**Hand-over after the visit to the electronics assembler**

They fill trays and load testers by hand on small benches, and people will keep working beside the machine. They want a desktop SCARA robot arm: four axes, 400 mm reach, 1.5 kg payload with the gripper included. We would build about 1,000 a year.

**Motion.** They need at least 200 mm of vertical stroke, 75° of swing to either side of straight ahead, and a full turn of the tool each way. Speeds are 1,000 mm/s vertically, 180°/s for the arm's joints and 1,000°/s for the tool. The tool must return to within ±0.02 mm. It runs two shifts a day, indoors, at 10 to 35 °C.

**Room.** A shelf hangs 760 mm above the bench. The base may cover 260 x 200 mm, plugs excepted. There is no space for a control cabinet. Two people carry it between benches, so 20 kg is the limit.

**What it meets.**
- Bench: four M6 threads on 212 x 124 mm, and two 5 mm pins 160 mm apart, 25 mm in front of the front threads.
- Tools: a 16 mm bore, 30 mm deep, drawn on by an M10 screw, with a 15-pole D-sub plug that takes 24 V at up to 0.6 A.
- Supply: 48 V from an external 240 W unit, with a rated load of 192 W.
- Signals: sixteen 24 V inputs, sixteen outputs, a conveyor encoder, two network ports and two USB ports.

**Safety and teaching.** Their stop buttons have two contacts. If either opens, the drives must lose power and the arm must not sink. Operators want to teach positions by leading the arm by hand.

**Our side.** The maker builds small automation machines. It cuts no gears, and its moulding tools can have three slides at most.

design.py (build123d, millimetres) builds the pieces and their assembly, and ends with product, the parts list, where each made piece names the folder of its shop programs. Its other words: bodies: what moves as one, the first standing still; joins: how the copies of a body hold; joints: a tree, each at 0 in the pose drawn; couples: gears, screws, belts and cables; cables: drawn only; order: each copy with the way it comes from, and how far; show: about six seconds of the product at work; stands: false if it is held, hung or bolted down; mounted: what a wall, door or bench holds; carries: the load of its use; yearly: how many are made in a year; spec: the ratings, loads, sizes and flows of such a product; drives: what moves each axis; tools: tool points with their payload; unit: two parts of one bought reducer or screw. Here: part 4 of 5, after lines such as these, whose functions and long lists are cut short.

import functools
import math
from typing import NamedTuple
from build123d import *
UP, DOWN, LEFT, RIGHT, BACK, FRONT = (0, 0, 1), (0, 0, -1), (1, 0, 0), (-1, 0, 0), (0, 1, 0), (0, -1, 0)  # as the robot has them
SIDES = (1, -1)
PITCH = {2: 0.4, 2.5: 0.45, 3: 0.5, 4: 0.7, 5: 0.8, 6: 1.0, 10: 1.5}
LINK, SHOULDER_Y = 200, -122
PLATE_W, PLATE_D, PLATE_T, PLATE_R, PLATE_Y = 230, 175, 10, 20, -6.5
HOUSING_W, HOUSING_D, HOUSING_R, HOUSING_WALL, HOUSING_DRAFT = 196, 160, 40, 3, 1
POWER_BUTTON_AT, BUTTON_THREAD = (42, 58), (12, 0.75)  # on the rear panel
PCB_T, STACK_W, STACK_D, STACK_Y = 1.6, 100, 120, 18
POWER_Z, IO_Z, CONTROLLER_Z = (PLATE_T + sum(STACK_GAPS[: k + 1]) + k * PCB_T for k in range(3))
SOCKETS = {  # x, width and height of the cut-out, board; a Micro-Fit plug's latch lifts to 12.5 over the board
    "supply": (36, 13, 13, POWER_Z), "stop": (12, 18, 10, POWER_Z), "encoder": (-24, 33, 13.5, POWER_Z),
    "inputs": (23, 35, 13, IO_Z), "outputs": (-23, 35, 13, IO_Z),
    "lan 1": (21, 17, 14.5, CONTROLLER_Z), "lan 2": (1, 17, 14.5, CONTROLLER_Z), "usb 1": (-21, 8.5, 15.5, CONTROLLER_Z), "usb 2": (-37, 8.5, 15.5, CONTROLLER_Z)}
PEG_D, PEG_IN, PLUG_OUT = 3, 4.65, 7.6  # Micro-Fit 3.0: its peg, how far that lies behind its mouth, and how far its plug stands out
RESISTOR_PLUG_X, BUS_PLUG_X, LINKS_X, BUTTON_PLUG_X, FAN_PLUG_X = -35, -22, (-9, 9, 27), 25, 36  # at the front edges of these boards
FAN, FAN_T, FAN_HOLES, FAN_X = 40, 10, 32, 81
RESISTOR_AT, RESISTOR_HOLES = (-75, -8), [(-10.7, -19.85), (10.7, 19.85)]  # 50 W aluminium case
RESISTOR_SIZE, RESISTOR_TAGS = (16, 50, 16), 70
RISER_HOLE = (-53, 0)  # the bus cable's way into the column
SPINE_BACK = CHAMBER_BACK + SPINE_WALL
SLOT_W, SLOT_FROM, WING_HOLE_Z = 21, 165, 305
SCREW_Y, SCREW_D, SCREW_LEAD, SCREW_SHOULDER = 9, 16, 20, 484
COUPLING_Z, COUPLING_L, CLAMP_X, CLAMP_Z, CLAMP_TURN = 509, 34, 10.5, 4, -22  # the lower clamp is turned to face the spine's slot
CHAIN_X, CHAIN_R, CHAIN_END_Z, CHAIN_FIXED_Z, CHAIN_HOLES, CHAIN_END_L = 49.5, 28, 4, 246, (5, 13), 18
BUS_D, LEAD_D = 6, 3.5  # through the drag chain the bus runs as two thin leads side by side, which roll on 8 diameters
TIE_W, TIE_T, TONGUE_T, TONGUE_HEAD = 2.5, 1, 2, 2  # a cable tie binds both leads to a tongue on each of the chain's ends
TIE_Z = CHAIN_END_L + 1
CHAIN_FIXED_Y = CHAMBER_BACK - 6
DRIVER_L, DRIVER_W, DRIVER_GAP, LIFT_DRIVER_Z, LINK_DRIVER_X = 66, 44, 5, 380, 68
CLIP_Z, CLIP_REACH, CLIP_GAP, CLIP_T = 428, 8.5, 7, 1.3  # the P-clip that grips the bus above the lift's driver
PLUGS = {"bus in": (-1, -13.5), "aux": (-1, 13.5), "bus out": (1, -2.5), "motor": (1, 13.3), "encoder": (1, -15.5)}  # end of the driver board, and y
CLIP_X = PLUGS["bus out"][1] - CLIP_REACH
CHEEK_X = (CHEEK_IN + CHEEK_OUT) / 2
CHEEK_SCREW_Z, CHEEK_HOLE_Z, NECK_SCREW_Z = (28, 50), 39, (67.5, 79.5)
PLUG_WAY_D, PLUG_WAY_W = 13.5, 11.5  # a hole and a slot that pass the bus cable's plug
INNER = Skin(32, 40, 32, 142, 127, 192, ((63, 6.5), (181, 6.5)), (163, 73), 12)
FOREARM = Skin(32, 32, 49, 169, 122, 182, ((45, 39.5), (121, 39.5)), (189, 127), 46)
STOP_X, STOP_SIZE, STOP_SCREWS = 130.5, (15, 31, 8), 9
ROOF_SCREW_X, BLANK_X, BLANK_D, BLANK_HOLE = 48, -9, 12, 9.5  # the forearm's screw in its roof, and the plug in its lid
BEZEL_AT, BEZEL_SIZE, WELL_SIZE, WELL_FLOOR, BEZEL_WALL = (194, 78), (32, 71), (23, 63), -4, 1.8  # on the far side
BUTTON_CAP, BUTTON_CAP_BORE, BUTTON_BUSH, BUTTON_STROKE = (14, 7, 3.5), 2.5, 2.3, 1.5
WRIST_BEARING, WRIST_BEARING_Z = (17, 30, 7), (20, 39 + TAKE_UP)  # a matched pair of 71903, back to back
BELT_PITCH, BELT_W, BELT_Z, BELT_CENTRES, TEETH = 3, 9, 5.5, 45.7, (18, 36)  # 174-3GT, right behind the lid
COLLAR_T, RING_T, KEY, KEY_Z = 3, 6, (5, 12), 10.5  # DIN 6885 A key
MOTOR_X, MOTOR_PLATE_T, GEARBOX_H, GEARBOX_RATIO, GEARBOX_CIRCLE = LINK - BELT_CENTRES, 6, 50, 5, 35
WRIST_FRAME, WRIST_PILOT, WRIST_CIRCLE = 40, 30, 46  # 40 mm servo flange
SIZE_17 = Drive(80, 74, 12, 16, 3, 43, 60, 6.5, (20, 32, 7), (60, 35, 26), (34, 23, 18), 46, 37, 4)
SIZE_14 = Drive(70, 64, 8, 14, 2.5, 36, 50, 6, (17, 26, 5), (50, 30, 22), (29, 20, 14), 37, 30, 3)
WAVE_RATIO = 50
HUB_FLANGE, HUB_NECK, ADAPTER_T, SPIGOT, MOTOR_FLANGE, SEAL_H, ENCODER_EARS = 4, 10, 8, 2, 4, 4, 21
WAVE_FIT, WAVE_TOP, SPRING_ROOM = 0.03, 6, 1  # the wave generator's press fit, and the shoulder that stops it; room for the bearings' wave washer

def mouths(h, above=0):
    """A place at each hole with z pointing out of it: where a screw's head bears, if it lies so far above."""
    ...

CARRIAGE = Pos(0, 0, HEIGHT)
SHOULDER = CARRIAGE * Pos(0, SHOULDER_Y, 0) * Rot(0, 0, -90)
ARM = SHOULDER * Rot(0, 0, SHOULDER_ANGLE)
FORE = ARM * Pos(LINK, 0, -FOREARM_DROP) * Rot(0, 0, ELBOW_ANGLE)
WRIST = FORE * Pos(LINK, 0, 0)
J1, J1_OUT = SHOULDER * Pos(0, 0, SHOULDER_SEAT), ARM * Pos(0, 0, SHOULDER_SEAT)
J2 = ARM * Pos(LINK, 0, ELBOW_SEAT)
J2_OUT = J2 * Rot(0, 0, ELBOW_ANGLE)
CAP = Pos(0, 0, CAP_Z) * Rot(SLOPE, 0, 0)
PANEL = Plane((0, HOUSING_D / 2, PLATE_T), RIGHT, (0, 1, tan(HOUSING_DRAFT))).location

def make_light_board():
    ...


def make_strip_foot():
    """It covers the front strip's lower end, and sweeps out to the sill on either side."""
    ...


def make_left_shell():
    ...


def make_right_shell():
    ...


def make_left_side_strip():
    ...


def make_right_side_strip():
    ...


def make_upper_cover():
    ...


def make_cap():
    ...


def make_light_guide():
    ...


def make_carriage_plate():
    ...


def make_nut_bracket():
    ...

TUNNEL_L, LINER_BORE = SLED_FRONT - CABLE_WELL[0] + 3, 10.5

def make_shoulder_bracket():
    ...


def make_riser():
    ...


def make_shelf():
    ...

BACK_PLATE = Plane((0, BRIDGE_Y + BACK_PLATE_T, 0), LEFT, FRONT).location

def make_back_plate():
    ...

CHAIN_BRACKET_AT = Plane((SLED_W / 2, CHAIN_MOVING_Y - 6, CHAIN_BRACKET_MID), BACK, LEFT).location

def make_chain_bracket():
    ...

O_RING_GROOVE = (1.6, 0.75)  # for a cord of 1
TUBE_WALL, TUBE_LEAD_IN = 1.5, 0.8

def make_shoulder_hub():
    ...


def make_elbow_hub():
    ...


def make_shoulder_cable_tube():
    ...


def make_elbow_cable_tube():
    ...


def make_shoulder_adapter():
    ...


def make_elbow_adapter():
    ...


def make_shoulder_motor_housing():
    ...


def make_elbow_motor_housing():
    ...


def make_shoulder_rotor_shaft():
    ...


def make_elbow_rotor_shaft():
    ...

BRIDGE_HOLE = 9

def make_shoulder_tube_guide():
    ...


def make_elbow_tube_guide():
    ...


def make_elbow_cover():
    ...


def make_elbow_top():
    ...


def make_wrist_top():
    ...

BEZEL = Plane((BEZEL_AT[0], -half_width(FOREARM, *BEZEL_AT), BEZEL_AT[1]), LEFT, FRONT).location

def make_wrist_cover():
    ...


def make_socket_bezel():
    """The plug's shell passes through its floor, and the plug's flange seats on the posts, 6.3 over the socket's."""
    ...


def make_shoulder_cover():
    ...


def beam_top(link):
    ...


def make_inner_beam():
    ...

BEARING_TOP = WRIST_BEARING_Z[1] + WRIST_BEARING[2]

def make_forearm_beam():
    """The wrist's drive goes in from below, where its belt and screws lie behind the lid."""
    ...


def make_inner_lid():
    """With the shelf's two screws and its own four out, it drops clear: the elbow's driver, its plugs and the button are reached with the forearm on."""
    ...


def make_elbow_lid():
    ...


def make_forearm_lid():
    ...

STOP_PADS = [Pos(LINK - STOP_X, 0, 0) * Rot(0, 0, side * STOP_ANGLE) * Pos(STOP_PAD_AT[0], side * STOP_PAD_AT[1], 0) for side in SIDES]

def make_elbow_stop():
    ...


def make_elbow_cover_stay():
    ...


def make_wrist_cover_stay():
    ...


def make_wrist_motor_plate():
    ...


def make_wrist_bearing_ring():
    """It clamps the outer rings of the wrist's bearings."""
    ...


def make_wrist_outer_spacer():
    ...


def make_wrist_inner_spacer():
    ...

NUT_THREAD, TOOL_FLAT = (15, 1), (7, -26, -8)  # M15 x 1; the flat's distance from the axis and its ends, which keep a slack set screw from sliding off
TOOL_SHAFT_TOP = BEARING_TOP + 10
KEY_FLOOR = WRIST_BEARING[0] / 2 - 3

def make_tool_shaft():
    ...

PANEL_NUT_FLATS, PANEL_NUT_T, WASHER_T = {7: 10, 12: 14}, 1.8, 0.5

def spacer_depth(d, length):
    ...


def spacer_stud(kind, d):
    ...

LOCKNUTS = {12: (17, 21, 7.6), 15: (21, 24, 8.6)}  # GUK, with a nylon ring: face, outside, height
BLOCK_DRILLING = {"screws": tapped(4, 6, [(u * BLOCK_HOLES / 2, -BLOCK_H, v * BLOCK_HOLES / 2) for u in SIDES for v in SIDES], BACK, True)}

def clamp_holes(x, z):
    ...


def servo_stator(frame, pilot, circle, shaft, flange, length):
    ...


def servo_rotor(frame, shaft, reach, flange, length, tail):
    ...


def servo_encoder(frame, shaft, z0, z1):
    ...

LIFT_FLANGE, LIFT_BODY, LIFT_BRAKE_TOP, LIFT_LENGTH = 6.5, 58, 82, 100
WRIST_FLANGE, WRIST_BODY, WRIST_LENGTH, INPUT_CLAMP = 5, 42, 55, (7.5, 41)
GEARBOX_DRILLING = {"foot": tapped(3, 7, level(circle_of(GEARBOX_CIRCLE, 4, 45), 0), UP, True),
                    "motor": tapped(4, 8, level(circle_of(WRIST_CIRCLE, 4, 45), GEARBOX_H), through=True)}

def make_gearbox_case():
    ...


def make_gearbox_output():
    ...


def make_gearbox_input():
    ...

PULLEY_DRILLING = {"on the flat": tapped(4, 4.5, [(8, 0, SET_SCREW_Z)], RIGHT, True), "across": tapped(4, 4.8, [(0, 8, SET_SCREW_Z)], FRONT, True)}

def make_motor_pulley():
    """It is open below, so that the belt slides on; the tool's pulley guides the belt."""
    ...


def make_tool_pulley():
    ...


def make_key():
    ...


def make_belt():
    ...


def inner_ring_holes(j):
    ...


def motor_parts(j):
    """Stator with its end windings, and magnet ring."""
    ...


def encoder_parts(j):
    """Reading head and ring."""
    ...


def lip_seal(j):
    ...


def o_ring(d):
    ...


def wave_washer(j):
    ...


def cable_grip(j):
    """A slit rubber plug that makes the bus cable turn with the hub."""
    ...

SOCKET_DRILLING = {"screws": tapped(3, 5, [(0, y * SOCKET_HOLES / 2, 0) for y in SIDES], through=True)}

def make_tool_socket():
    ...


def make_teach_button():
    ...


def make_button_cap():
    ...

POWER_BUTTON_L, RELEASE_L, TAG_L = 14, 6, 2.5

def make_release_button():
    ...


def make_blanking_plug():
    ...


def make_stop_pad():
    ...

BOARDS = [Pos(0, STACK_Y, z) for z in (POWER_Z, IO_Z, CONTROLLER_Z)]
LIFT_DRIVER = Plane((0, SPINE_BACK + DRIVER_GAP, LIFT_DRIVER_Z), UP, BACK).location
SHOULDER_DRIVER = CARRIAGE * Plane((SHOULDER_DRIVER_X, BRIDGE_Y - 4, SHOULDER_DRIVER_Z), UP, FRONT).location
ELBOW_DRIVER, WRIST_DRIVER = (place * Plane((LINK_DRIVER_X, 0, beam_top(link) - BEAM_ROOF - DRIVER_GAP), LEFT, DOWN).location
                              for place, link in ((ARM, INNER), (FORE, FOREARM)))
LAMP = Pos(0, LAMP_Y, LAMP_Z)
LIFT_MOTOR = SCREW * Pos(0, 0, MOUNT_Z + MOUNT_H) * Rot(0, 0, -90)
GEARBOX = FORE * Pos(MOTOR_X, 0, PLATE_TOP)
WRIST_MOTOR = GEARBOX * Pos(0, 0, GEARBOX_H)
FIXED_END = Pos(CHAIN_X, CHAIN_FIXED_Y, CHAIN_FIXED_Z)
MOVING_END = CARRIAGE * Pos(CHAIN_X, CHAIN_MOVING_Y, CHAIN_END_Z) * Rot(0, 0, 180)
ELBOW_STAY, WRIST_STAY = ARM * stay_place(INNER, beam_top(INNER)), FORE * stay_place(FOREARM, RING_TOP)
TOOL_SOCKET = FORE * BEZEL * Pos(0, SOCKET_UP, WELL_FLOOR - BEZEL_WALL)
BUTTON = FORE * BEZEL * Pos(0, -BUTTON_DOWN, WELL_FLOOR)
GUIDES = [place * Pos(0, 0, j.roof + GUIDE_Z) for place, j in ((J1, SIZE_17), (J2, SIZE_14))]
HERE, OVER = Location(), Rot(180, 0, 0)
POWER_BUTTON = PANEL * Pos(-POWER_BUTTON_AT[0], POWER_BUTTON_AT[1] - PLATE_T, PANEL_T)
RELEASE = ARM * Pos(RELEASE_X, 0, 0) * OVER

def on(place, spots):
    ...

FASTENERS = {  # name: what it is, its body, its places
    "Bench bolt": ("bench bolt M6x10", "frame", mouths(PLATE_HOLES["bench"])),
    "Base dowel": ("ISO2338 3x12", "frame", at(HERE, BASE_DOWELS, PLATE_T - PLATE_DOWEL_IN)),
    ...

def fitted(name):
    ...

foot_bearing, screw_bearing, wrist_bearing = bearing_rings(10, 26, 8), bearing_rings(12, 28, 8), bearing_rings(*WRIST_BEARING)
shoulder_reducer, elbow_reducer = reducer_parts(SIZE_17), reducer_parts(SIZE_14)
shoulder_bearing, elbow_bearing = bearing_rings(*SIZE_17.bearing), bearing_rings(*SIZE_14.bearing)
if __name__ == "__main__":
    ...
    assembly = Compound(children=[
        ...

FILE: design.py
        HERE * make_strip_foot(),  # Strip foot-1
        HERE * make_left_shell(),  # Left shell-1
        HERE * make_right_shell(),  # Right shell-1
        HERE * make_left_side_strip(),  # Left side strip-1
        HERE * make_right_side_strip(),  # Right side strip-1
        HERE * make_upper_cover(),  # Upper cover-1
        HERE * make_cap(),  # Cap-1
        CAP * make_light_guide(),  # Light guide-1
        LAMP * make_light_board(),  # Light board-1
        CARRIAGE * make_carriage_plate(),  # Carriage plate-1
        CARRIAGE * make_nut_bracket(),  # Nut bracket-1
        CARRIAGE * make_shoulder_bracket(),  # Shoulder bracket-1
        CARRIAGE * make_riser(),  # Riser-1
        CARRIAGE * make_shelf(),  # Shelf-1
        CARRIAGE * BACK_PLATE * make_back_plate(),  # Back plate-1
        CARRIAGE * CHAIN_BRACKET_AT * make_chain_bracket(),  # Chain bracket-1
        SHOULDER * make_shoulder_cover(),  # Shoulder cover-1
        J1 * shoulder_reducer[0],  # Shoulder outer ring-1
        J1_OUT * shoulder_reducer[1],  # Shoulder inner ring-1
        J1 * shoulder_reducer[2],  # Shoulder flexspline-1
        J1_OUT * shoulder_reducer[3],  # Shoulder circular spline-1
        J1 * shoulder_reducer[4],  # Shoulder wave generator-1
        J1_OUT * make_shoulder_hub(),  # Shoulder hub-1
        J1_OUT * make_shoulder_cable_tube(),  # Shoulder cable tube-1
        GUIDES[0] * make_shoulder_tube_guide(),  # Shoulder tube guide-1
        J1 * make_shoulder_adapter(),  # Shoulder adapter-1
        J1 * make_shoulder_motor_housing(),  # Shoulder motor housing-1
        J1 * make_shoulder_rotor_shaft(),  # Shoulder rotor shaft-1
        J1 * motor_parts(SIZE_17)[0],  # Shoulder stator-1
        J1 * motor_parts(SIZE_17)[1],  # Shoulder rotor-1
        *[J1 * Pos(0, 0, z) * shoulder_bearing[0] for z in (SIZE_17.lower, SIZE_17.upper)],  # Shoulder bearing inner
        *[J1 * Pos(0, 0, z) * shoulder_bearing[1] for z in (SIZE_17.lower, SIZE_17.upper)],  # Shoulder bearing outer
        J1 * encoder_parts(SIZE_17)[0],  # Shoulder encoder head-1
        J1 * encoder_parts(SIZE_17)[1],  # Shoulder encoder ring-1
        J1_OUT * lip_seal(SIZE_17),  # Shoulder lip seal-1
        J1 * Pos(0, 0, SIZE_17.top + O_RING_GROOVE[1] / 2) * o_ring(SIZE_17.o_rings[0]),  # Shoulder O-ring-1
        J1_OUT * Pos(0, 0, SIZE_17.output - O_RING_GROOVE[1] / 2) * o_ring(SIZE_17.o_rings[1]),  # Shoulder hub O-ring-1
        J1 * Pos(0, 0, SIZE_17.lower - SPRING_ROOM) * wave_washer(SIZE_17),  # Shoulder wave washer-1
        J1_OUT * cable_grip(SIZE_17),  # Shoulder cable grip-1
        J2 * elbow_reducer[0],  # Elbow outer ring-1
        J2_OUT * elbow_reducer[1],  # Elbow inner ring-1
        J2 * elbow_reducer[2],  # Elbow flexspline-1
        J2_OUT * elbow_reducer[3],  # Elbow circular spline-1
        J2 * elbow_reducer[4],  # Elbow wave generator-1
        J2_OUT * make_elbow_hub(),  # Elbow hub-1
        J2_OUT * make_elbow_cable_tube(),  # Elbow cable tube-1
        GUIDES[1] * make_elbow_tube_guide(),  # Elbow tube guide-1
        J2 * make_elbow_adapter(),  # Elbow adapter-1
        J2 * make_elbow_motor_housing(),  # Elbow motor housing-1
        J2 * make_elbow_rotor_shaft(),  # Elbow rotor shaft-1
        J2 * motor_parts(SIZE_14)[0],  # Elbow stator-1
        J2 * motor_parts(SIZE_14)[1],  # Elbow rotor-1
        *[J2 * Pos(0, 0, z) * elbow_bearing[0] for z in (SIZE_14.lower, SIZE_14.upper)],  # Elbow bearing inner
        *[J2 * Pos(0, 0, z) * elbow_bearing[1] for z in (SIZE_14.lower, SIZE_14.upper)],  # Elbow bearing outer
        J2 * encoder_parts(SIZE_14)[0],  # Elbow encoder head-1
        J2 * encoder_parts(SIZE_14)[1],  # Elbow encoder ring-1
        J2_OUT * lip_seal(SIZE_14),  # Elbow lip seal-1
        J2 * Pos(0, 0, SIZE_14.top + O_RING_GROOVE[1] / 2) * o_ring(SIZE_14.o_rings[0]),  # Elbow O-ring-1
        J2_OUT * Pos(0, 0, SIZE_14.output - O_RING_GROOVE[1] / 2) * o_ring(SIZE_14.o_rings[1]),  # Elbow hub O-ring-1
        J2 * Pos(0, 0, SIZE_14.lower - SPRING_ROOM) * wave_washer(SIZE_14),  # Elbow wave washer-1
        J2_OUT * cable_grip(SIZE_14),  # Elbow cable grip-1
        ARM * make_inner_beam(),  # Inner beam-1
        ARM * make_elbow_cover(),  # Elbow cover-1
        ARM * make_elbow_top(),  # Elbow top-1
        ARM * make_inner_lid(),  # Inner lid-1
        ARM * make_elbow_lid(),  # Elbow lid-1
        ARM * Pos(STOP_X, 0, 0) * make_elbow_stop(),  # Elbow stop-1
        *[ARM * Pos(STOP_X, 0, 0) * place * make_stop_pad() for place in STOP_PADS],  # Stop pad
        RELEASE * make_release_button(),  # Release button-1
        ELBOW_STAY * make_elbow_cover_stay(),  # Elbow cover stay-1
        FORE * make_forearm_beam(),  # Forearm beam-1
        FORE * make_wrist_cover(),  # Wrist cover-1
        FORE * make_wrist_top(),  # Wrist top-1
        FORE * make_forearm_lid(),  # Forearm lid-1
        FORE * Pos(BLANK_X, 0, 0) * make_blanking_plug(),  # Blanking plug-1
        WRIST_STAY * make_wrist_cover_stay(),  # Wrist cover stay-1
        FORE * BEZEL * make_socket_bezel(),  # Socket bezel-1
        TOOL_SOCKET * make_tool_socket(),  # Tool socket-1
        BUTTON * make_teach_button(),  # Teach button-1
        BUTTON * make_button_cap(),  # Button cap-1
        FORE * make_wrist_motor_plate(),  # Wrist motor plate-1
        GEARBOX * make_gearbox_case(),  # Gearbox case-1
        GEARBOX * make_gearbox_input(),  # Gearbox input-1
        GEARBOX * make_gearbox_output(),  # Gearbox output-1
        FORE * Pos(MOTOR_X, 0, 0) * make_motor_pulley(),  # Motor pulley-1
        FORE * make_belt(),  # Belt-1
        WRIST * make_wrist_outer_spacer(),  # Wrist outer spacer-1
        WRIST * make_wrist_inner_spacer(),  # Wrist inner spacer-1
        WRIST * Pos(0, 0, BEARING_TOP) * make_wrist_bearing_ring(),  # Wrist bearing ring-1
        WRIST * make_tool_pulley(),  # Tool pulley-1
        WRIST * make_tool_shaft(),  # Tool shaft-1
        WRIST * Pos(KEY_FLOOR, 0, KEY_Z) * make_key(),  # Key-1
        WRIST_MOTOR * servo_stator(WRIST_FRAME, WRIST_PILOT, WRIST_CIRCLE, 8, WRIST_FLANGE, WRIST_BODY),  # Wrist stator-1
        WRIST_MOTOR * servo_rotor(WRIST_FRAME, 8, 25, WRIST_FLANGE, WRIST_BODY, WRIST_LENGTH - 6),  # Wrist rotor-1
        WRIST_MOTOR * servo_encoder(WRIST_FRAME, 8, WRIST_BODY, WRIST_LENGTH),  # Wrist encoder-1
        *[WRIST * Pos(0, 0, z) * wrist_bearing[0] for z in WRIST_BEARING_Z],  # Wrist bearing inner
        *[WRIST * Pos(0, 0, z) * wrist_bearing[1] for z in WRIST_BEARING_Z],  # Wrist bearing outer
        *fitted("Bench bolt"),  # Bench bolt
        *fitted("Base dowel"),  # Base dowel
        *fitted("Base screw"),  # Base screw
        *fitted("Lower board spacer"),  # Lower board spacer
        *fitted("Middle board spacer"),  # Middle board spacer
        *fitted("Upper board spacer"),  # Upper board spacer
        *fitted("Controller screw"),  # Controller screw
        *fitted("Fan nut"),  # Fan nut
        *fitted("Fan screw"),  # Fan screw
        *fitted("Fan bracket screw"),  # Fan bracket screw
        *fitted("Resistor screw"),  # Resistor screw
        *fitted("Panel screw"),  # Panel screw
        *fitted("Power button nut"),  # Power button nut
        *fitted("Spine dowel"),  # Spine dowel
        *fitted("Spine bolt"),  # Spine bolt
        *fitted("Rail screw"),  # Rail screw
        *fitted("Top plate dowel"),  # Top plate dowel
        *fitted("Top plate bolt"),  # Top plate bolt
        *fitted("Retainer screw"),  # Retainer screw
        *fitted("Lift motor screw"),  # Lift motor screw
        *fitted("Lift driver sleeve"),  # Lift driver sleeve
        *fitted("Lift driver screw"),  # Lift driver screw
        *fitted("Clip sleeve"),  # Clip sleeve
        *fitted("Clip screw"),  # Clip screw
        *fitted("Fixed chain screw"),  # Fixed chain screw
        *fitted("Front strip screw"),  # Front strip screw
        *fitted("Strip foot screw"),  # Strip foot screw
        *fitted("Upper cover screw"),  # Upper cover screw
        *fitted("Cap insert"),  # Cap insert
        *fitted("Cap post"),  # Cap post
        *fitted("Cap screw"),  # Cap screw
        *fitted("Light board screw"),  # Light board screw
        *fitted("Left shell screw"),  # Left shell screw
        *fitted("Right shell screw"),  # Right shell screw
        *fitted("Screw locknut"),  # Screw locknut
        *fitted("Coupling screw"),  # Coupling screw
        *fitted("Ball nut screw"),  # Ball nut screw
        *fitted("Neck screw"),  # Neck screw
        *fitted("Block screw"),  # Block screw
        *fitted("Cheek dowel"),  # Cheek dowel
        *fitted("Cheek screw"),  # Cheek screw
        *fitted("Lower buffer"),  # Lower buffer
        *fitted("Upper buffer"),  # Upper buffer
        *fitted("Back plate screw"),  # Back plate screw
        *fitted("Back plate standoff"),  # Back plate standoff
        *fitted("Shoulder driver screw"),  # Shoulder driver screw
        *fitted("Chain bracket screw"),  # Chain bracket screw
        *fitted("Chain nut"),  # Chain nut
        *fitted("Moving chain screw"),  # Moving chain screw
        *fitted("Riser screw"),  # Riser screw
        *fitted("Shoulder buffer"),  # Shoulder buffer
        *fitted("Shelf screw"),  # Shelf screw
        *fitted("Cover insert"),  # Cover insert
        *fitted("Cover post"),  # Cover post
        *fitted("Cover post screw"),  # Cover post screw
        *fitted("Cover prop"),  # Cover prop
        *fitted("Shoulder spline screw"),  # Shoulder spline screw
        *fitted("Shoulder stack screw"),  # Shoulder stack screw
        *fitted("Shoulder encoder post"),  # Shoulder encoder post
        *fitted("Shoulder bridge screw"),  # Shoulder bridge screw
        *fitted("Shoulder hub screw"),  # Shoulder hub screw
        *fitted("Shoulder hub dowel"),  # Shoulder hub dowel
        *fitted("Elbow spline screw"),  # Elbow spline screw
        *fitted("Elbow stack screw"),  # Elbow stack screw
        *fitted("Elbow encoder post"),  # Elbow encoder post
        *fitted("Elbow bridge screw"),  # Elbow bridge screw
        *fitted("Elbow hub screw"),  # Elbow hub screw
        *fitted("Elbow hub dowel"),  # Elbow hub dowel
        *fitted("Elbow driver sleeve"),  # Elbow driver sleeve
        *fitted("Elbow driver screw"),  # Elbow driver screw
        *fitted("Elbow stay screw"),  # Elbow stay screw
        *fitted("Elbow stay nut"),  # Elbow stay nut
        *fitted("Elbow cover screw"),  # Elbow cover screw
        *fitted("Elbow tower screw"),  # Elbow tower screw
        *fitted("Inner lid screw"),  # Inner lid screw
        *fitted("Elbow lid screw"),  # Elbow lid screw
        *fitted("Elbow stop screw"),  # Elbow stop screw
        *fitted("Release button nut"),  # Release button nut
        *fitted("Wrist driver sleeve"),  # Wrist driver sleeve
        *fitted("Wrist driver screw"),  # Wrist driver screw
        *fitted("Gearbox screw"),  # Gearbox screw
        *fitted("Motor plate screw"),  # Motor plate screw
        *fitted("Wrist motor screw"),  # Wrist motor screw
        *fitted("Wrist stay screw"),  # Wrist stay screw
        *fitted("Wrist stay nut"),  # Wrist stay nut
        *fitted("Socket post"),  # Socket post
        *fitted("Wrist cover screw"),  # Wrist cover screw
        *fitted("Wrist tower screw"),  # Wrist tower screw
        *fitted("Wrist roof screw"),  # Wrist roof screw
        *fitted("Forearm lid screw"),  # Forearm lid screw
        *fitted("Wrist bearing screw"),  # Wrist bearing screw
        *fitted("Button nut"),  # Button nut
        *fitted("Gearbox clamp screw"),  # Gearbox clamp screw
        *fitted("Pulley set screw"),  # Pulley set screw
        *fitted("Tool shaft nut"),  # Tool shaft nut
    ])


# ================================================================ The product
ALUMINIUM, SHEET, STEEL, PLASTIC = "aluminium 6061-T6", "aluminium 5052-H32", "alloy steel 42CrMo4", "PC-ABS"
BARE, ANODISED, BLACK, WHITE = "aluminium", "#2f2f31 anodised aluminium", "#2f2f31 paint", "#f1f1f1 paint"
BLACK_PLASTIC, WHITE_PLASTIC, PCB = "#2f2f31 plastic", "#f1f1f1 plastic", "green plastic"


def made(material, finish, *names):
    return {name: {"folder": name.lower().replace(" ", "_"), "material": material, "finish": finish} for name in names}


def unit(bought, finish, grams):
    """The parts of one bought unit, each with its mass."""
    return {name: {"bought": bought, "finish": finish, "grams": g} for name, g in grams.items()}


def thread(male, d, z0, z1, pitch=None):
    return {"male": male, "d": d, "pitch": pitch or PITCH[d], "from": [0, 0, z0], "to": [0, 0, z1]}


def threads(holes, place=HERE):
    return [{"male": False, "d": h.d, "pitch": PITCH[h.d], "from": list(mouth.position), "to": list((mouth * Pos(0, 0, -h.depth)).position)}
            for h in holes.values() if h.kind == "tap" for mouth in on(place, mouths(h))]


def fastener(kind):
    family, size = kind.rsplit(" ", 1)
    if family == "CLINCH":
        return {"bought": kind}
    d, length = map(float, size.lstrip("M").split("x"))
    if family == "self-locking bearing nut":
        return {"bought": kind, "finish": "zinc steel", "material": "steel", "threads": [thread(False, d, 0, LOCKNUTS[d][2], length)]}
    if family.endswith("hexagon spacer"):
        return {"bought": kind, "finish": "zinc steel", "material": "steel",
                "threads": [thread(True, d, 0, -spacer_stud(family, d)), thread(False, d, length, length - spacer_depth(d, length))]}
    if family.startswith("polyurethane buffer"):
        return {"bought": kind, "finish": "black rubber", "material": "rubber", "grams": 5, "threads": [thread(True, d, 0, -6)]}
    if family == "panel nut":
        return {"bought": kind, "finish": "zinc steel", "material": "steel", "threads": [thread(False, d, 0, PANEL_NUT_T, length)]}
    if family == "cap screw with captive washer":
        return {"bought": kind, "finish": "zinc steel", "material": "steel", "threads": [thread(True, d, 0, WASHER_T - length)]}
    if family == "bench bolt":
        return {"bought": "socket cap screw M6 into the bench", "finish": "zinc steel", "material": "steel"}
    return {"bought": kind}


def joint_pieces(name, j, size, rating, bearing, grams):
    parts = ("outer ring", "inner ring", "flexspline", "circular spline", "wave generator")
    return {
        **made(ALUMINIUM, BARE, *(f"{name} {part}" for part in ("hub", "adapter", "motor housing"))),
        **made("phenolic laminate", "brown plastic", f"{name} cable tube"),
        **made("acetal (POM)", "white plastic", f"{name} tube guide"),
        **made(STEEL, "steel", f"{name} rotor shaft"),
        **unit(f"strain wave reducer size {size}, {WAVE_RATIO}:1, hollow, with crossed-roller bearing", "steel",
               {f"{name} {part}": g for part, g in zip(parts, grams)}),
        **unit(f"frameless servo motor {j.stator[0]} mm, 48 V {rating}", "copper", {f"{name} stator": grams[5], f"{name} rotor": grams[6]}),
        **unit(f"battery-less absolute multi-turn encoder head, 17 bit, 5 V, for a {j.journal} mm ring", "black plastic", {f"{name} encoder head": 12}),
        **unit(f"magnetic encoder ring, {j.journal} mm bore", "steel", {f"{name} encoder ring": 14}),
        f"{name} bearing inner": {"bought": bearing}, f"{name} bearing outer": {"bought": bearing},
        f"{name} lip seal": {"bought": f"radial shaft seal {j.land}x{j.land + 8}x{SEAL_H} NBR", "finish": "black rubber", "material": "rubber NBR",
                             "grams": 2},
        f"{name} cable grip": {"bought": f"slit rubber cable plug {j.tube - 2 * TUBE_WALL:g} x {BUS_D}", "finish": "black rubber", "material": "rubber"},
        f"{name} wave washer": {"bought": f"wave washer for a {j.bearing[1]} mm bearing, 60 N", "finish": "steel", "material": "spring steel",
                                "flexible": True},
        **{f"{name} {part}": {"bought": f"ORING {d - 1}x1"} for part, d in zip(("O-ring", "hub O-ring"), j.o_rings)}}


PIECES = {
    **made(ALUMINIUM, BLACK, "Base plate"),
    **made(ALUMINIUM, ANODISED, "Carriage plate", "Shoulder bracket", "Riser", "Shelf", "Elbow stop"),
    **made("aluminium A380", BLACK, "Base housing"),
    **made("aluminium 6063-T6", ANODISED, "Spine", "Front strip"),
    **made(ALUMINIUM, BARE, "Foot plate", "Top plate", "Bearing housing", "Bearing retainer", "Motor mount", "Nut bracket", "Inner beam", "Forearm beam",
           "Wrist motor plate", "Wrist bearing ring"),
    **made(STEEL, "steel", "Wrist outer spacer", "Wrist inner spacer"),
    **made("steel DC01", "zinc steel", "Rear panel", "Fan bracket", "Chain bracket", "Elbow cover stay", "Wrist cover stay", "Cable bridge"),
    **made(SHEET, ANODISED, "Back plate"),
    **made(SHEET, WHITE, "Inner lid", "Elbow lid", "Forearm lid"),
    **made(PLASTIC, WHITE_PLASTIC, "Left shell", "Right shell", "Shoulder cover", "Elbow cover", "Elbow top", "Wrist cover", "Wrist top", "Socket bezel"),
    **made(PLASTIC, BLACK_PLASTIC, "Upper cover", "Cap", "Strip foot"),
    **made("PC", "#3a4a86 plastic", "Left side strip", "Right side strip"),
    **made("PC", "#19e6ee plastic", "Light guide"),
    **made("FR4", PCB, "Power board", "IO board", "Controller board", "Driver board", "Light board"),
    **made(STEEL, "blackened steel", "Tool shaft"),
    **joint_pieces("Shoulder", SIZE_17, 17, "200 W 0.64 N m", "BEARING 6804", (250, 140, 70, 70, 70, 300, 65)),
    **joint_pieces("Elbow", SIZE_14, 14, "100 W 0.32 N m", "BEARING 6803", (190, 90, 45, 45, 45, 170, 35)),
    **unit("linear guide size 15, rail of 420 with two preloaded blocks", "steel", {"Guide rail": 525, "Guide block": 150}),
    **unit("ball screw 16 x 20 with flange nut, ends machined", "steel", {"Ball screw": 650, "Ball nut": 230}),
    **unit("servo motor 60 mm, 48 V 200 W 0.64 N m, with 24 V brake and battery-less absolute encoder", "black paint",
           {"Lift stator": 620, "Lift rotor": 260, "Lift brake": 340, "Lift encoder": 70}),
    **unit("servo motor 40 mm, 48 V 50 W 0.16 N m, with battery-less absolute encoder", "black paint",
           {"Wrist stator": 220, "Wrist rotor": 75, "Wrist encoder": 30}),
    **unit(f"planetary gearbox 42 mm, {GEARBOX_RATIO}:1, low backlash", "steel", {"Gearbox case": 190, "Gearbox input": 35, "Gearbox output": 65}),
    **unit("disc coupling 30 mm, clamping hubs 10 and 14", BARE, {"Coupling": 48}),
    **unit(f"timing pulley 3GT, {TEETH[0]} teeth, bore 8, one flange", BARE, {"Motor pulley": 8}),
    **unit(f"timing pulley 3GT, {TEETH[1]} teeth, bore {WRIST_BEARING[0]} with keyway", BARE, {"Tool pulley": 30}),
    "Belt": {"bought": "timing belt 174-3GT-9", "finish": "black rubber", "material": "rubber", "grams": 4},
    **unit("parallel key DIN 6885 A 5x5x12", "steel", {"Key": 2.1}),
    **unit("open end bracket with tie tongue for a drag chain 7 x 9", "black plastic", {"Chain end": 3}),
    "Cable tie": {"bought": f"nylon cable tie {TIE_W} x 100", "finish": "white plastic", "material": "PA6"},
    "Cable bush": {"bought": "split nylon snap bush 14 x 11", "finish": "black plastic", "material": "PA6"},
    "Grommet": {"bought": "slit rubber grommet 14 x 12", "finish": "black rubber", "material": "rubber"},
    "Cheek liner": {"bought": f"slit rubber cable sleeve {PLUG_WAY_D} x {LINER_BORE}", "finish": "black rubber", "material": "rubber"},
    "Bridge grommet": {"bought": f"slit rubber grommet {BRIDGE_HOLE} x {BUS_D}", "finish": "black rubber", "material": "rubber"},
    "Cable clip": {"bought": f"flat nylon P-clip for two cables of {LEAD_D}", "finish": "black plastic", "material": "PA6"},
    **unit("fan 40 x 10, 24 V 1.5 W", "black plastic", {"Fan": 15}),
    **unit("braking resistor 6.8 ohm 50 W, aluminium case", "brass", {"Braking resistor": 32}),
    **unit("D-sub 15 panel socket, for 24 V 0.6 A", "steel", {"Tool socket": 9}),
    **unit(f"push button, normally open, 24 V 0.5 A, stroke {BUTTON_STROKE}, short bush M7x0.75", "black plastic", {"Teach button": 3}),
    "Button cap": {"bought": "push-on cap 14 x 7 for a 4 mm plunger", "finish": WHITE_PLASTIC, "material": "ABS"},
    **unit("flat metal push button, latching on and off, 48 V 0.5 A, bush M12x0.75", "steel", {"Power button": 8}),
    **unit("domed push button, normally open, 48 V 0.2 A, short bush M12x0.75", "#6e1f1c plastic", {"Release button": 4}),
    "Blanking plug": {"bought": f"nylon blanking plug for a hole of {BLANK_HOLE}", "finish": WHITE_PLASTIC, "material": "PA6"},
    "Stop pad": {"bought": "self-adhesive polyurethane pad 10 x 7 x 4, Shore 90A", "finish": "black rubber", "material": "rubber"},
    **{f"Foot bearing {part}": {"bought": "BEARING 6000"} for part in ("inner", "outer")},
    **unit("sealed angular contact ball bearing 71903, 17x30x7, one of a matched pair with light preload", "steel",
           {"Wrist bearing inner": 6, "Wrist bearing outer": 11}),
    **unit("sealed angular contact ball bearing 7001, 12x28x8, greased for life, one of a matched pair with light preload", "steel",
           {"Screw bearing inner": 7, "Screw bearing outer": 15}),
    **{name: fastener(kind) for name, (kind, _, _) in FASTENERS.items()}}
TAPPED = {
    "Guide block": BLOCK_DRILLING, "Gearbox case": GEARBOX_DRILLING, "Motor pulley": PULLEY_DRILLING, "Tool socket": SOCKET_DRILLING,
    "Gearbox input": clamp_holes(*INPUT_CLAMP),
    "Shoulder inner ring": inner_ring_holes(SIZE_17), "Elbow inner ring": inner_ring_holes(SIZE_14)}
for name, holes in TAPPED.items():
    PIECES[name]["threads"] = threads(holes)
PIECES["Ball screw"]["threads"] = [thread(True, 12, SCREW_SHOULDER + 24.5, SCREW_SHOULDER + 14, 1)]
PIECES["Tool shaft"]["threads"] = [thread(True, NUT_THREAD[0], TOOL_SHAFT_TOP, BEARING_TOP, NUT_THREAD[1])]
PIECES["Teach button"]["threads"] = [thread(True, 7, BUTTON_BUSH, -BEZEL_WALL, 0.75)]
for name, length in (("Power button", POWER_BUTTON_L), ("Release button", RELEASE_L)):
    PIECES[name]["threads"] = [thread(True, BUTTON_THREAD[0], -length, 0, BUTTON_THREAD[1])]
PIECES["Coupling"]["threads"] = threads(clamp_holes(CLAMP_X, CLAMP_Z), Rot(0, 0, CLAMP_TURN)) + threads(clamp_holes(CLAMP_X, COUPLING_L - CLAMP_Z))
COUNT = {"Guide rail": 2, "Grommet": 2, "Cable bridge": 2, "Bridge grommet": 2, "Guide block": 4, "Stop pad": 2, "Cable tie": 2,
         **{f"{name} bearing {part}": 2 for name in ("Screw", "Shoulder", "Elbow", "Wrist") for part in ("inner", "outer")},
         **{name: len(places) for name, (_, _, places) in FASTENERS.items()}}


def copies(*names):
    """Every copy of these pieces."""
    return [copy for name in names for copy in ([f"{name}-{k + 1}" for k in range(COUNT.get(name, 1))] if name in PIECES else [name])]


def of(joint, *parts):
    return [f"{joint} {part}" for part in parts]


JOINT_FIXED = ("outer ring", "flexspline", "adapter", "motor housing", "stator", "bearing outer", "wave washer", "encoder head", "O-ring", "tube guide")
JOINT_OUTPUT = ("inner ring", "circular spline", "hub", "cable tube", "cable grip", "lip seal", "hub O-ring")
JOINT_ROTOR = ("wave generator", "rotor shaft", "rotor", "bearing inner", "encoder ring")
MOVING = {
    "frame": ["Base plate"],
    "carriage": ["Carriage plate", "Nut bracket", "Ball nut", "Guide block", "Shoulder bracket", "Riser", "Shelf", "Back plate", "Chain bracket", "Chain end-2",
                 "Cable tie-2", "Driver board-2", "Cheek liner", "Shoulder cover", "Cable bridge-1", "Bridge grommet-1", *of("Shoulder", *JOINT_FIXED)],
    "inner link": ["Inner beam", "Elbow cover", "Elbow top", "Inner lid", "Elbow lid", "Elbow stop", "Elbow cover stay", "Driver board-3", "Cable bridge-2",
                   "Bridge grommet-2", "Stop pad", "Release button",
                   *of("Shoulder", *JOINT_OUTPUT), *of("Elbow", *JOINT_FIXED)],
    "forearm": ["Forearm beam", "Wrist cover", "Wrist top", "Forearm lid", "Wrist cover stay", "Driver board-4", "Socket bezel", "Tool socket", "Teach button",
                "Button cap", "Blanking plug", "Wrist motor plate",
                "Gearbox case", "Wrist stator", "Wrist encoder", "Belt", "Wrist bearing outer", "Wrist outer spacer", "Wrist bearing ring",
                *of("Elbow", *JOINT_OUTPUT)],
    "tool": ["Tool shaft", "Tool pulley", "Key", "Wrist bearing inner", "Wrist inner spacer"],
    "lift screw": ["Ball screw", "Coupling", "Lift rotor", "Foot bearing inner", "Screw bearing inner"],
    "shoulder rotor": of("Shoulder", *JOINT_ROTOR),
    "elbow rotor": of("Elbow", *JOINT_ROTOR),
    "wrist pulley": ["Motor pulley", "Gearbox output"],
    "wrist rotor": ["Wrist rotor", "Gearbox input"]}


def joined(how, *pairs):
    return [[copy, *copies(second), how] for first, second in pairs for copy in copies(first)]


def joint_joins(name):
    pairs = lambda *both: [of(name, *pair) for pair in both]
    bonded = pairs(("stator", "motor housing"), ("rotor", "rotor shaft"), ("encoder ring", "rotor shaft"), ("cable tube", "hub"),
                   ("bearing outer-2", "motor housing"))
    pressed = pairs(("wave generator", "rotor shaft"), ("bearing inner", "rotor shaft"), ("lip seal", "hub"), ("cable grip", "cable tube"),
                    ("hub dowel", "hub"))
    return joined("glue", *bonded) + joined("press", *pressed)


def hinge(name, carrier, moves, place, swing=None, angle=0):
    return {"name": name, "type": "hinge", "on": carrier, "moves": moves, "at": list(place.position), "axis": UP,
            **({"range": [-swing - angle, swing - angle]} if swing else {})}


def toward(place, way):
    return [round(v, 6) for v in (place * Pos(way)).position - place.position]


def put(names, way=None, travel=60, **more):
    return {"put": copies(*([names] if isinstance(names, str) else names)), **({"from": way, "travel": travel} if way else {}), **more}


def fasten(*names):
    """Each of these goes in along its own axis."""
    steps = []
    for name in names:
        kind, _, places = FASTENERS[name]
        ways = {}
        for copy, place in zip(copies(name), places):
            ways.setdefault(tuple(toward(place, UP)), []).append(copy)
        steps += [put(group, way, 60) for way, group in ways.items()]
    return steps


def group(name, way, travel, *steps):
    return [{"group": name, "steps": list(steps)}, put(f"@{name}", way, travel)]


def bearing(name, k):
    return [f"{name} bearing inner-{k}", f"{name} bearing outer-{k}"]


def encoder_order(name, k):
    return [put(of(name, "encoder ring"), UP), put(of(name, "encoder head"), UP), *fasten(*of(name, "encoder post")), put(of(name, "tube guide"), UP),
            *group(f"{name} bridge", UP, 40, put(f"Cable bridge-{k}"), put(f"Bridge grommet-{k}", UP)), *fasten(*of(name, "bridge screw"))]


def joint_order(name):
    """The wave generator goes into the flexspline at its toothed end, drawn on by a bolt through the hollow shaft; then the hub closes that end."""
    n = lambda *parts: of(name, *parts)
    return [
        put(n("outer ring", "inner ring", "flexspline", "circular spline"), UP),
        *group(f"{name} motor", UP, 120, put(n("motor housing")), put(n("stator"), DOWN),
               *group(f"{name} rotor", DOWN, 100, put(n("rotor shaft")), put(n("rotor"), DOWN, 80), put(bearing(name, 1), DOWN), put(bearing(name, 2), UP)),
               put(n("wave washer"), DOWN), put(n("adapter"), DOWN), put(n("O-ring"), DOWN)),
        *fasten(*n("stack screw")), put(n("wave generator"), DOWN),
        *group(f"{name} output", DOWN, 130, put(n("hub")), put(n("hub dowel"), DOWN), put(n("cable tube"), UP), put(n("cable grip"), DOWN),
               put(n("lip seal"), UP, 115), put(n("hub O-ring"), UP, 115)),
        *fasten(*n("spline screw"))]


COVERED = [f"Rail screw-{k}" for k in (3, 5, 10, 12)]  # the blocks are slid aside for these
FAR_SIDE, INTO_THE_PANEL = toward(FORE, FRONT), [[0, -9, 0], [0, 0, 70]]
# Every screw in metal goes in with medium threadlocker, those of the covers and lids excepted.
# The cables are laid as the pieces go together. From the base to the shoulder they are finished leads, with bush, liner and grommets closed round them;
# through a joint they go as crimped cores, which then click into their plugs. No step names them
ORDER = [
    put("Base plate"),
    *group("fan", UP, 60, put("Fan bracket"), *fasten("Fan nut"), put("Fan", LEFT), *fasten("Fan screw")), *fasten("Fan bracket screw"),
    put("Braking resistor", UP), *fasten("Resistor screw"),
    *group("column", UP, 80, put("Spine"), put("Spine dowel", DOWN), put("Foot plate", DOWN), put("Base housing", DOWN), *fasten("Spine bolt"),
           put("Base dowel", DOWN)),
    *fasten("Base screw"), put("Cable bush", UP), put("Grommet", BACK),
    *group("drawer", BACK, 130, put("Rear panel"), put("Lower board spacer", DOWN), put("Power board", path=INTO_THE_PANEL),
           *fasten("Middle board spacer"), put("IO board", path=INTO_THE_PANEL), *fasten("Upper board spacer"), put("Controller board", path=INTO_THE_PANEL),
           *fasten("Controller screw"), put("Power button", toward(PANEL, UP)), put("Power button nut", path=[toward(PANEL, (0, 0, -17)), [0, 0, 40]])),
    *fasten("Panel screw"),
    *group("screw", UP, 460, put(["Ball screw", "Ball nut"]), put("Nut bracket", DOWN, 260), *fasten("Ball nut screw"), put(bearing("Foot", 1), DOWN)),
    put(["Guide rail-1", "Guide block-1", "Guide block-3"], FRONT), put(["Guide rail-2", "Guide block-2", "Guide block-4"], FRONT),
    put([copy for copy in copies("Rail screw") if copy not in COVERED], FRONT),
    put(COVERED, FRONT, aside={copy: [0, 0, dz] for copy, dz in zip(copies("Guide block"), (-35, -35, 55, 55))}),
    put("Top plate dowel", UP), put("Top plate", UP), *fasten("Top plate bolt"),
    *group("fixed bearing", UP, 80, put("Bearing housing"), put(bearing("Screw", 2), DOWN), put(bearing("Screw", 1), DOWN), put("Bearing retainer", DOWN),
           *fasten("Retainer screw")),
    *fasten("Screw locknut"), *group("coupling", UP, 60, put("Coupling"), *fasten("Coupling screw")), put("Motor mount", UP),
    put(["Lift stator", "Lift rotor", "Lift brake", "Lift encoder"], UP),
    *fasten("Lift driver sleeve"), put("Driver board-1", BACK), *fasten("Lift driver screw"),
    *fasten("Clip sleeve"), put("Cable clip", BACK), *fasten("Clip screw"), put("Chain end-1", LEFT, path=[[0, -18, 0], [40, 0, 0]]),
    *fasten("Fixed chain screw"),
    *group("carriage", FRONT, 80, put("Shoulder bracket"),
           *group("back plate", UP, 60, put("Back plate"), put("Back plate standoff", BACK)), *fasten("Back plate screw"),
           put("Cheek dowel", BACK), put("Cheek liner", BACK), put("Carriage plate", BACK), *fasten("Cheek screw", "Lower buffer", "Upper buffer")),
    *fasten("Block screw", "Neck screw"),
    *fasten("Lift motor screw"),  # with the carriage run to the top, where the nut has drawn the screw's fixed bearing into line with the rails
    *group("chain end", LEFT, 40, put("Chain bracket"), *fasten("Chain nut"), put("Chain end-2", BACK), *fasten("Moving chain screw")),
    *fasten("Chain bracket screw"), put("Cable tie", in_place="tied"),
    put("Riser", FRONT, 130), *fasten("Riser screw", "Shoulder buffer"),
    *joint_order("Shoulder"), put("Driver board-2", path=[[0, -3, 0], [8, 0, 0], [0, 0, 90]]), *fasten("Shoulder driver screw"), *encoder_order("Shoulder", 1),
    *fasten("Cover prop"),
    *group("inner link", DOWN, 60, put("Inner beam"), *fasten("Elbow driver sleeve"), put("Driver board-3", DOWN), *fasten("Elbow driver screw"),
           *joint_order("Elbow"), *encoder_order("Elbow", 2),
           *group("elbow stay", UP, 60, put("Elbow cover stay"), *fasten("Elbow stay nut")), *fasten("Elbow stay screw"),
           put("Elbow cover", UP, 110), *fasten("Elbow cover screw", "Elbow tower screw"), put("Elbow top", UP, 30)),
    *fasten("Shoulder hub screw"),
    put("Elbow lid", DOWN), *fasten("Elbow lid screw"),
    *group("elbow stop", DOWN, 60, put("Elbow stop"),
           *(put(copy, toward(ARM * pad, (0, -side, 0))) for copy, pad, side in zip(copies("Stop pad"), STOP_PADS, SIDES))),
    *fasten("Elbow stop screw"),

    *group("forearm", DOWN, 60, put("Forearm beam"), *fasten("Wrist driver sleeve"), put("Driver board-4", DOWN), *fasten("Wrist driver screw"),
           put(bearing("Wrist", 1), UP), put("Wrist outer spacer", UP), put("Wrist inner spacer", UP), put(bearing("Wrist", 2), UP),
           *group("tool shaft", DOWN, 60, put("Tool shaft"), put("Key", toward(FORE, LEFT)), put("Tool pulley", UP)), *fasten("Tool shaft nut"),
           put("Wrist bearing ring", UP), *fasten("Wrist bearing screw"),
           *group("wrist stay", UP, 60, put("Wrist cover stay"), *fasten("Wrist stay nut")), *fasten("Wrist stay screw"),
           *group("wrist cover", UP, 170, put("Wrist cover"),
                  *group("bezel", FAR_SIDE, 40, put("Socket bezel"), put("Tool socket", toward(FORE, BACK)), *fasten("Socket post"),
                         put("Teach button", toward(FORE, BACK)), *fasten("Button nut"), put("Button cap", FAR_SIDE))),
           *fasten("Wrist cover screw", "Wrist tower screw", "Wrist roof screw")),
    *fasten("Elbow hub screw"),
    *group("wrist drive", DOWN, 140, put(["Gearbox case", "Gearbox input", "Gearbox output"]), *fasten("Gearbox clamp screw"), put("Wrist motor plate", DOWN),
           *fasten("Gearbox screw"),
           put("Motor pulley", DOWN), *fasten("Pulley set screw"), put(["Wrist stator", "Wrist rotor", "Wrist encoder"], UP), *fasten("Wrist motor screw")),
    put("Belt", in_place="wound"),  # looped slack round the tool's pulley, then slid up on the motor's open one with its plate forward
    *fasten("Motor plate screw"), put("Wrist top", UP, 30), put("Forearm lid", DOWN), *fasten("Forearm lid screw"), put("Blanking plug", DOWN),
    *group("inner lid", DOWN, 60, put("Inner lid"), put("Release button", DOWN), *fasten("Release button nut")), *fasten("Inner lid screw"),
    put("Front strip", UP, 600), *fasten("Front strip screw"), put("Strip foot", FRONT, 30), *fasten("Strip foot screw"),
    *group("shoulder cover", UP, 260, put("Shoulder cover"), *fasten("Cover insert", "Cover post")), *fasten("Cover post screw"), put("Shelf", DOWN),
    *fasten("Shelf screw"),
    put("Upper cover", UP, 130), *fasten("Upper cover screw"),
    *group("cap", UP, 160, put("Cap"), put("Light guide", toward(CAP, FRONT)), put("Light board", DOWN),
           *fasten("Light board screw", "Cap insert", "Cap post")),
    *(put(copy, path=[[0, 0, -22], [x * 50, 0, 0]]) for copy, x in zip(copies("Cap screw"), SIDES)),
    put("Left shell", LEFT, 90), *fasten("Left shell screw"), put("Right shell", RIGHT, 90), *fasten("Right shell screw"),
    put("Left side strip", LEFT), put("Right side strip", RIGHT), *fasten("Bench bolt")]


BLACK_LEAD, GREY_LEAD, RED_LEAD = "black rubber", "grey rubber", "red rubber"


def via(body, place, *stations):
    """Points of a cable's way, each with its heading."""
    return [[body, [round(v, 2) for v in (place * Pos(point)).position], toward(place, Vector(way).normalized())] for point, way in stations]


def cable(d, *runs, finish=BLACK_LEAD):
    return {"d": d, "finish": finish, "through": [station for run in runs for station in run]}


PLUG_Z, MOTOR_D, SIGNAL_D, WIRE_D, CORE_D = 5.3, 4, 3, 2, 1.2
CHAIN_BEND_Z = 175.5


def plug(body, board, name, arriving=False):
    end, y = PLUGS[name]
    return via(body, board, ((end * DRIVER_L / 2, y, PLUG_Z), (-end if arriving else end, 0, 0)))


def into_link(body, place, link, board):
    """Out of the hub and into the driver under the beam's roof."""
    top = beam_top(link)
    return via(body, place, ((0, 0, top + 2), DOWN), ((18, 3, top - 17), (1, 0.4, 0))) + plug(body, board, "bus in", True)


def motor_leads(body, board, place, j, motor_way, encoder_way):
    return [cable(MOTOR_D, plug(body, board, "motor"), motor_way,
                  via(body, place, ((0, -j.lead_hole, j.roof + 8), DOWN), ((0, -j.lead_hole, j.stator_z + j.stator[2]), DOWN))),
            cable(SIGNAL_D, plug(body, board, "encoder"), encoder_way, via(body, place, ((0, 20, j.roof + 10), DOWN)), finish=GREY_LEAD)]


def board_link(x, lower, upper):
    y = STACK_Y - STACK_D / 2
    return cable(WIRE_D, via("frame", HERE, ((x, y, lower + 4), FRONT), ((x, y - (upper - lower) / 2, (lower + upper) / 2 + 4), UP), ((x, y, upper + 4), BACK)),
                 finish=GREY_LEAD)


def outside_lead(socket, d):
    x, _, _, board = SOCKETS[socket]
    return cable(d, via("frame", Pos(x, HOUSING_D / 2, 0), ((0, 0, board + PLUG_Z), BACK), ((0, 14, board + PLUG_Z), BACK),
                        ((-12, 50, d / 2 + 2), (-0.6, 0.8, -0.15)), ((-36, 72, d / 2), (-0.8, 0.6, 0))))


def front_plug(x):
    """Each lead from the power board lies in a loop that pays out as the drawer is drawn."""
    return via("frame", BOARDS[0], ((x, -STACK_D / 2, PLUG_Z), FRONT), ((x, -STACK_D / 2 - PLUG_OUT, PLUG_Z), FRONT))


def resistor_tag(end):
    return via("frame", Pos(*RESISTOR_AT, PLATE_T), ((0, end * RESISTOR_TAGS / 2, RESISTOR_SIZE[2] / 2), (0, -end, 0)))


def up_the_elbow(y):
    return via("inner link", ARM, ((124, 13 * y, 15), LEFT), ((146, 12 * y, 38), UP), ((150, 14 * y, 92), UP), ((175, 18 * y, 116), LEFT))


def light_core(x, colour):
    way = via("frame", Pos(x, 0, 0), ((23, 52, 336), (1, 0.4, 0)), ((31, 58, 347), UP), ((31, 59, 460), UP), ((28, 52, 530), UP),
              ((38, 42, 566), (0.1, -0.6, 0.8)), ((38, 0, 600), (0, -0.8, 0.6)), ((25, -34, 622), (-0.9, -0.2, 0.3)))
    return cable(CORE_D, plug("frame", Pos(x, 0, 0) * LIFT_DRIVER, "aux"), way, via("frame", LAMP, ((x, 0, -4), UP)), finish=colour)


def to_the_bezel(y, low, high):
    """Back under the wrist's driver, up the tower and past the gearbox."""
    return plug("forearm", WRIST_DRIVER, "aux") + via(
        "forearm", FORE, ((25, -13, low + 10), DOWN), ((36, y, low), LEFT), ((96, y, low), LEFT), ((113, 2 + y, 44), UP),
        ((145, 24.7, high), LEFT), ((176, 24.7, high), LEFT), ((BEZEL_AT[0], 6, high), FRONT))


UP_THE_COLUMN = via("frame", HERE, ((-40.5, -68.5, 21.3), RIGHT), ((-59, -50, 21.3), BACK), ((-59, -22, 21.3), BACK), ((-56, 0, 44), (0.1, 0, 1)),
                    ((*RISER_HOLE, 74), UP), ((*RISER_HOLE, 230), UP), ((-53, 14, 285), (0.03, 0.45, 0.9)),
                    ((-CHAIN_X, 33.5, WING_HOLE_Z), (0.25, 0.87, 0.42)), ((-33, 49, 317), (0.87, 0.1, 0.48)))
SHOULDER_PLUGS_Y = SHOULDER_DRIVER.position.Y - PLUG_Z
OVER_THE_SHOULDER = via("carriage", CARRIAGE, ((21.5, SHOULDER_PLUGS_Y, 170), UP), ((10.8, -104.2, 188), (-0.52, -0.85, 0)), ((0, SHOULDER_Y, 170), DOWN))
OVER_THE_ELBOW = via("inner link", ARM, ((124, 1, 15), LEFT), ((148, 0, 39), UP), ((148, 0, 100), UP), ((174, 0, 126), LEFT), ((LINK, 0, 100), DOWN))


def in_the_chain(shift):
    loop = shift * Pos(CHAIN_X, CHAIN_FIXED_Y, CHAIN_BEND_Z)
    return (via("frame", shift * FIXED_END, ((0, 0, 0), DOWN))
            + via("frame", loop, ((0, 0, 0), DOWN), ((0, -CHAIN_R, -CHAIN_R), FRONT), ((0, -2 * CHAIN_R, 0), UP))
            + via("carriage", shift * MOVING_END, ((0, 0, 0), UP)))


def chain_lead(side):
    """One of the two leads from the lift's driver to the shoulder's: gripped by the clip, and tied at both ends of the drag chain."""
    x, past_the_tie = side * LEAD_D / 2, TIE_Z + TIE_W + TONGUE_HEAD
    rising, beside = Pos(-x, 0, 0), Pos(x, 0, 0)
    to_the_chain = (plug("frame", rising * LIFT_DRIVER, "bus out")
                    + via("frame", rising, ((CLIP_X + CLIP_REACH, SPINE_BACK + DRIVER_GAP + PLUG_Z, CLIP_Z + 5), UP))
                    + via("frame", Pos(0, 0, x), ((20, 54, 457), LEFT))
                    + via("frame", beside, ((43, 47, 433), DOWN), ((48, 44, 326), DOWN), ((CHAIN_X, 33.5, WING_HOLE_Z), (0, -0.9, -0.44)),
                          ((CHAIN_X, CHAIN_FIXED_Y, 288), DOWN)))
    to_the_driver = (via("carriage", beside * MOVING_END, ((0, 0, past_the_tie), UP))
                     + via("carriage", Pos(0.82 * x, -0.57 * x, 0) * CARRIAGE, ((42.5, -40, CHEEK_HOLE_Z), (-0.57, -0.82, 0)))
                     + via("carriage", beside * CARRIAGE, ((CHEEK_X, -56, CHEEK_HOLE_Z), FRONT), ((CHEEK_X, -70, CHEEK_HOLE_Z), FRONT),
                           ((CHEEK_X, -88, 57), UP), ((32.5, SHOULDER_PLUGS_Y, 89), UP))
                     + plug("carriage", beside * SHOULDER_DRIVER, "bus in", True))
    return cable(LEAD_D, to_the_chain, in_the_chain(beside), to_the_driver)


# Rails. 48 V 5 A comes from the external 240 W supply to the rear inlet, through a T6.3 A fuse and a transistor that the latching power button switches.
#   The power board makes 24 V 2 A (inputs and outputs, fan, stop circuit) and 5 V 1.5 A (controller; the conveyor encoder's share is limited to 0.5 A), which
#   stay on at a stop. Three flat cables link the boards in the base.
# Drive bus: 48 V, 8 A peak, through two relays in series whose coils the two channels of the stop button's socket hold, and a soft start; a chopper puts
#   the braking resistor (430 W) across it. The bus cable (drive bus, unswitched 48 V on a T1 A fuse for the logic, the 24 V line SAFE, CAN) runs from driver
#   to driver: lift, shoulder, elbow, wrist, by the drag chain and the hollow joints. In the chain it is two leads, one for the drive bus (2 x 0.5 mm2) and one
#   for the rest. Each driver makes its own 24 V 1 A, 5 V and 3.3 V from the logic feed.
# A stop drops SAFE, and with it every gate driver's 12 V and the lift's brake; it opens the relays and empties the bus. So does the power button, and so does a
#   watchdog 20 ms after the controller's last pulse: it ends them on a fault, or by hanging. The operator's reset starts the drives again, but not if a relay is
#   welded. Nothing else feeds SAFE. The release button is only an input: while it is held the lift's motor carries the arm's weight, then the brake opens, and
#   the arm stays where the hand leads it, at 50 mm/s at most. After a stop it does nothing.
# Each driver: three half bridges to its motor, on two contacts a phase (lift and shoulder 5 A rated, 13 A for a moment; elbow 2.5 and 7.5; wrist 1.3 and 4),
#   5 V and RS-485 to its encoder. The lift's motor cable also carries its 24 V 0.3 A brake. The lift driver's auxiliary plug feeds the status light, the elbow
#   driver's the release button, the wrist driver's the tool socket (24 V, limited to 0.6 A) and the teach button. The fan hangs on the power board's 24 V.
CABLES = [
    outside_lead("supply", BUS_D), outside_lead("stop", MOTOR_D),
    board_link(LINKS_X[0], POWER_Z, IO_Z), board_link(LINKS_X[1], POWER_Z, CONTROLLER_Z), board_link(LINKS_X[2], IO_Z, CONTROLLER_Z),
    # Fan and braking resistor
    *(cable(CORE_D, front_plug(FAN_PLUG_X + d), via("frame", Pos(0, 0, d), ((46, -59, 19), LEFT), ((56, -48, 18), BACK), ((56, 30, 18), BACK), ((62, 38, 20), LEFT),
                                                    ((68, 30, 22), FRONT), ((68, -22, 24), FRONT), ((77, -31, 27), LEFT), ((FAN_X + 5, -FAN / 2, 30), BACK)),
            finish=colour) for d, colour in ((-1, RED_LEAD), (1, BLACK_LEAD))),
    cable(WIRE_D, front_plug(RESISTOR_PLUG_X - 1.5),
          via("frame", HERE, ((-46, -58, 16), RIGHT), ((-55, -48, 14.5), BACK), ((-55, 22, 14.5), BACK), ((-60, 31, 22), (-0.5, 0, 0.87)), ((-65, 22, 31), FRONT),
              ((-65, -46, 31), FRONT), ((-70, -55, 24), (-0.6, 0, -0.8))), resistor_tag(-1), finish=RED_LEAD),
    cable(WIRE_D, front_plug(RESISTOR_PLUG_X + 1.5),
          via("frame", HERE, ((-45, -60, 13.5), RIGHT), ((-56, -48, 11.5), BACK), ((-56, 32, 11.5), BACK), ((-66, 43, 15), RIGHT)), resistor_tag(1)),
    # Power button
    cable(WIRE_D, via("frame", POWER_BUTTON, ((0, 0, -POWER_BUTTON_L - TAG_L), DOWN)),
          via("frame", HERE, ((36, 30, 58), FRONT), ((33, -40, 58), FRONT), ((BUTTON_PLUG_X, -58, 40), DOWN)),
          via("frame", BOARDS[0], ((BUTTON_PLUG_X, -STACK_D / 2, 4), BACK)), finish=GREY_LEAD),
    # The bus, from the power board to the lift's driver and on to shoulder, elbow and wrist
    cable(BUS_D, front_plug(BUS_PLUG_X), UP_THE_COLUMN, plug("frame", LIFT_DRIVER, "bus in", True)),
    *map(chain_lead, SIDES),
    cable(12, in_the_chain(HERE), finish="black plastic"),
    cable(BUS_D, plug("carriage", SHOULDER_DRIVER, "bus out"), OVER_THE_SHOULDER, into_link("inner link", ARM, INNER, ELBOW_DRIVER)),
    cable(BUS_D, plug("inner link", ELBOW_DRIVER, "bus out"), OVER_THE_ELBOW, into_link("forearm", FORE, FOREARM, WRIST_DRIVER)),
    # Motors and encoders
    cable(BUS_D, plug("frame", LIFT_DRIVER, "motor"), via("frame", HERE, ((14, 44, 450), UP), ((0, 49, 525), UP)),
          via("frame", LIFT_MOTOR, ((-35, -5, LIFT_BODY - 16), UP))),
    cable(SIGNAL_D, plug("frame", LIFT_DRIVER, "encoder"), via("frame", HERE, ((-10, 54, 525), UP), ((6, 52, 600), UP)),
          via("frame", LIFT_MOTOR, ((-36, 6, LIFT_BRAKE_TOP + 1), UP)), finish=GREY_LEAD),
    *motor_leads("carriage", SHOULDER_DRIVER, J1, SIZE_17, *(via("carriage", CARRIAGE, ((x, -103.4, 186), (lean, -1, 0))) for x, lean in ((-10, -0.84), (27, -0.4)))),
    *motor_leads("inner link", ELBOW_DRIVER, J2, SIZE_14, up_the_elbow(-1), up_the_elbow(1)),
    cable(MOTOR_D, plug("forearm", WRIST_DRIVER, "motor"), via("forearm", FORE, ((118, -10, 48), UP), ((125, -6, 80), UP)),
          via("forearm", WRIST_MOTOR, ((-25, -5, WRIST_BODY - 16), UP))),
    cable(SIGNAL_D, plug("forearm", WRIST_DRIVER, "encoder"), via("forearm", FORE, ((121, 9, 48), UP), ((125, 5, 95), UP)),
          via("forearm", WRIST_MOTOR, ((-26, 6, WRIST_BODY + 1), UP)), finish=GREY_LEAD),
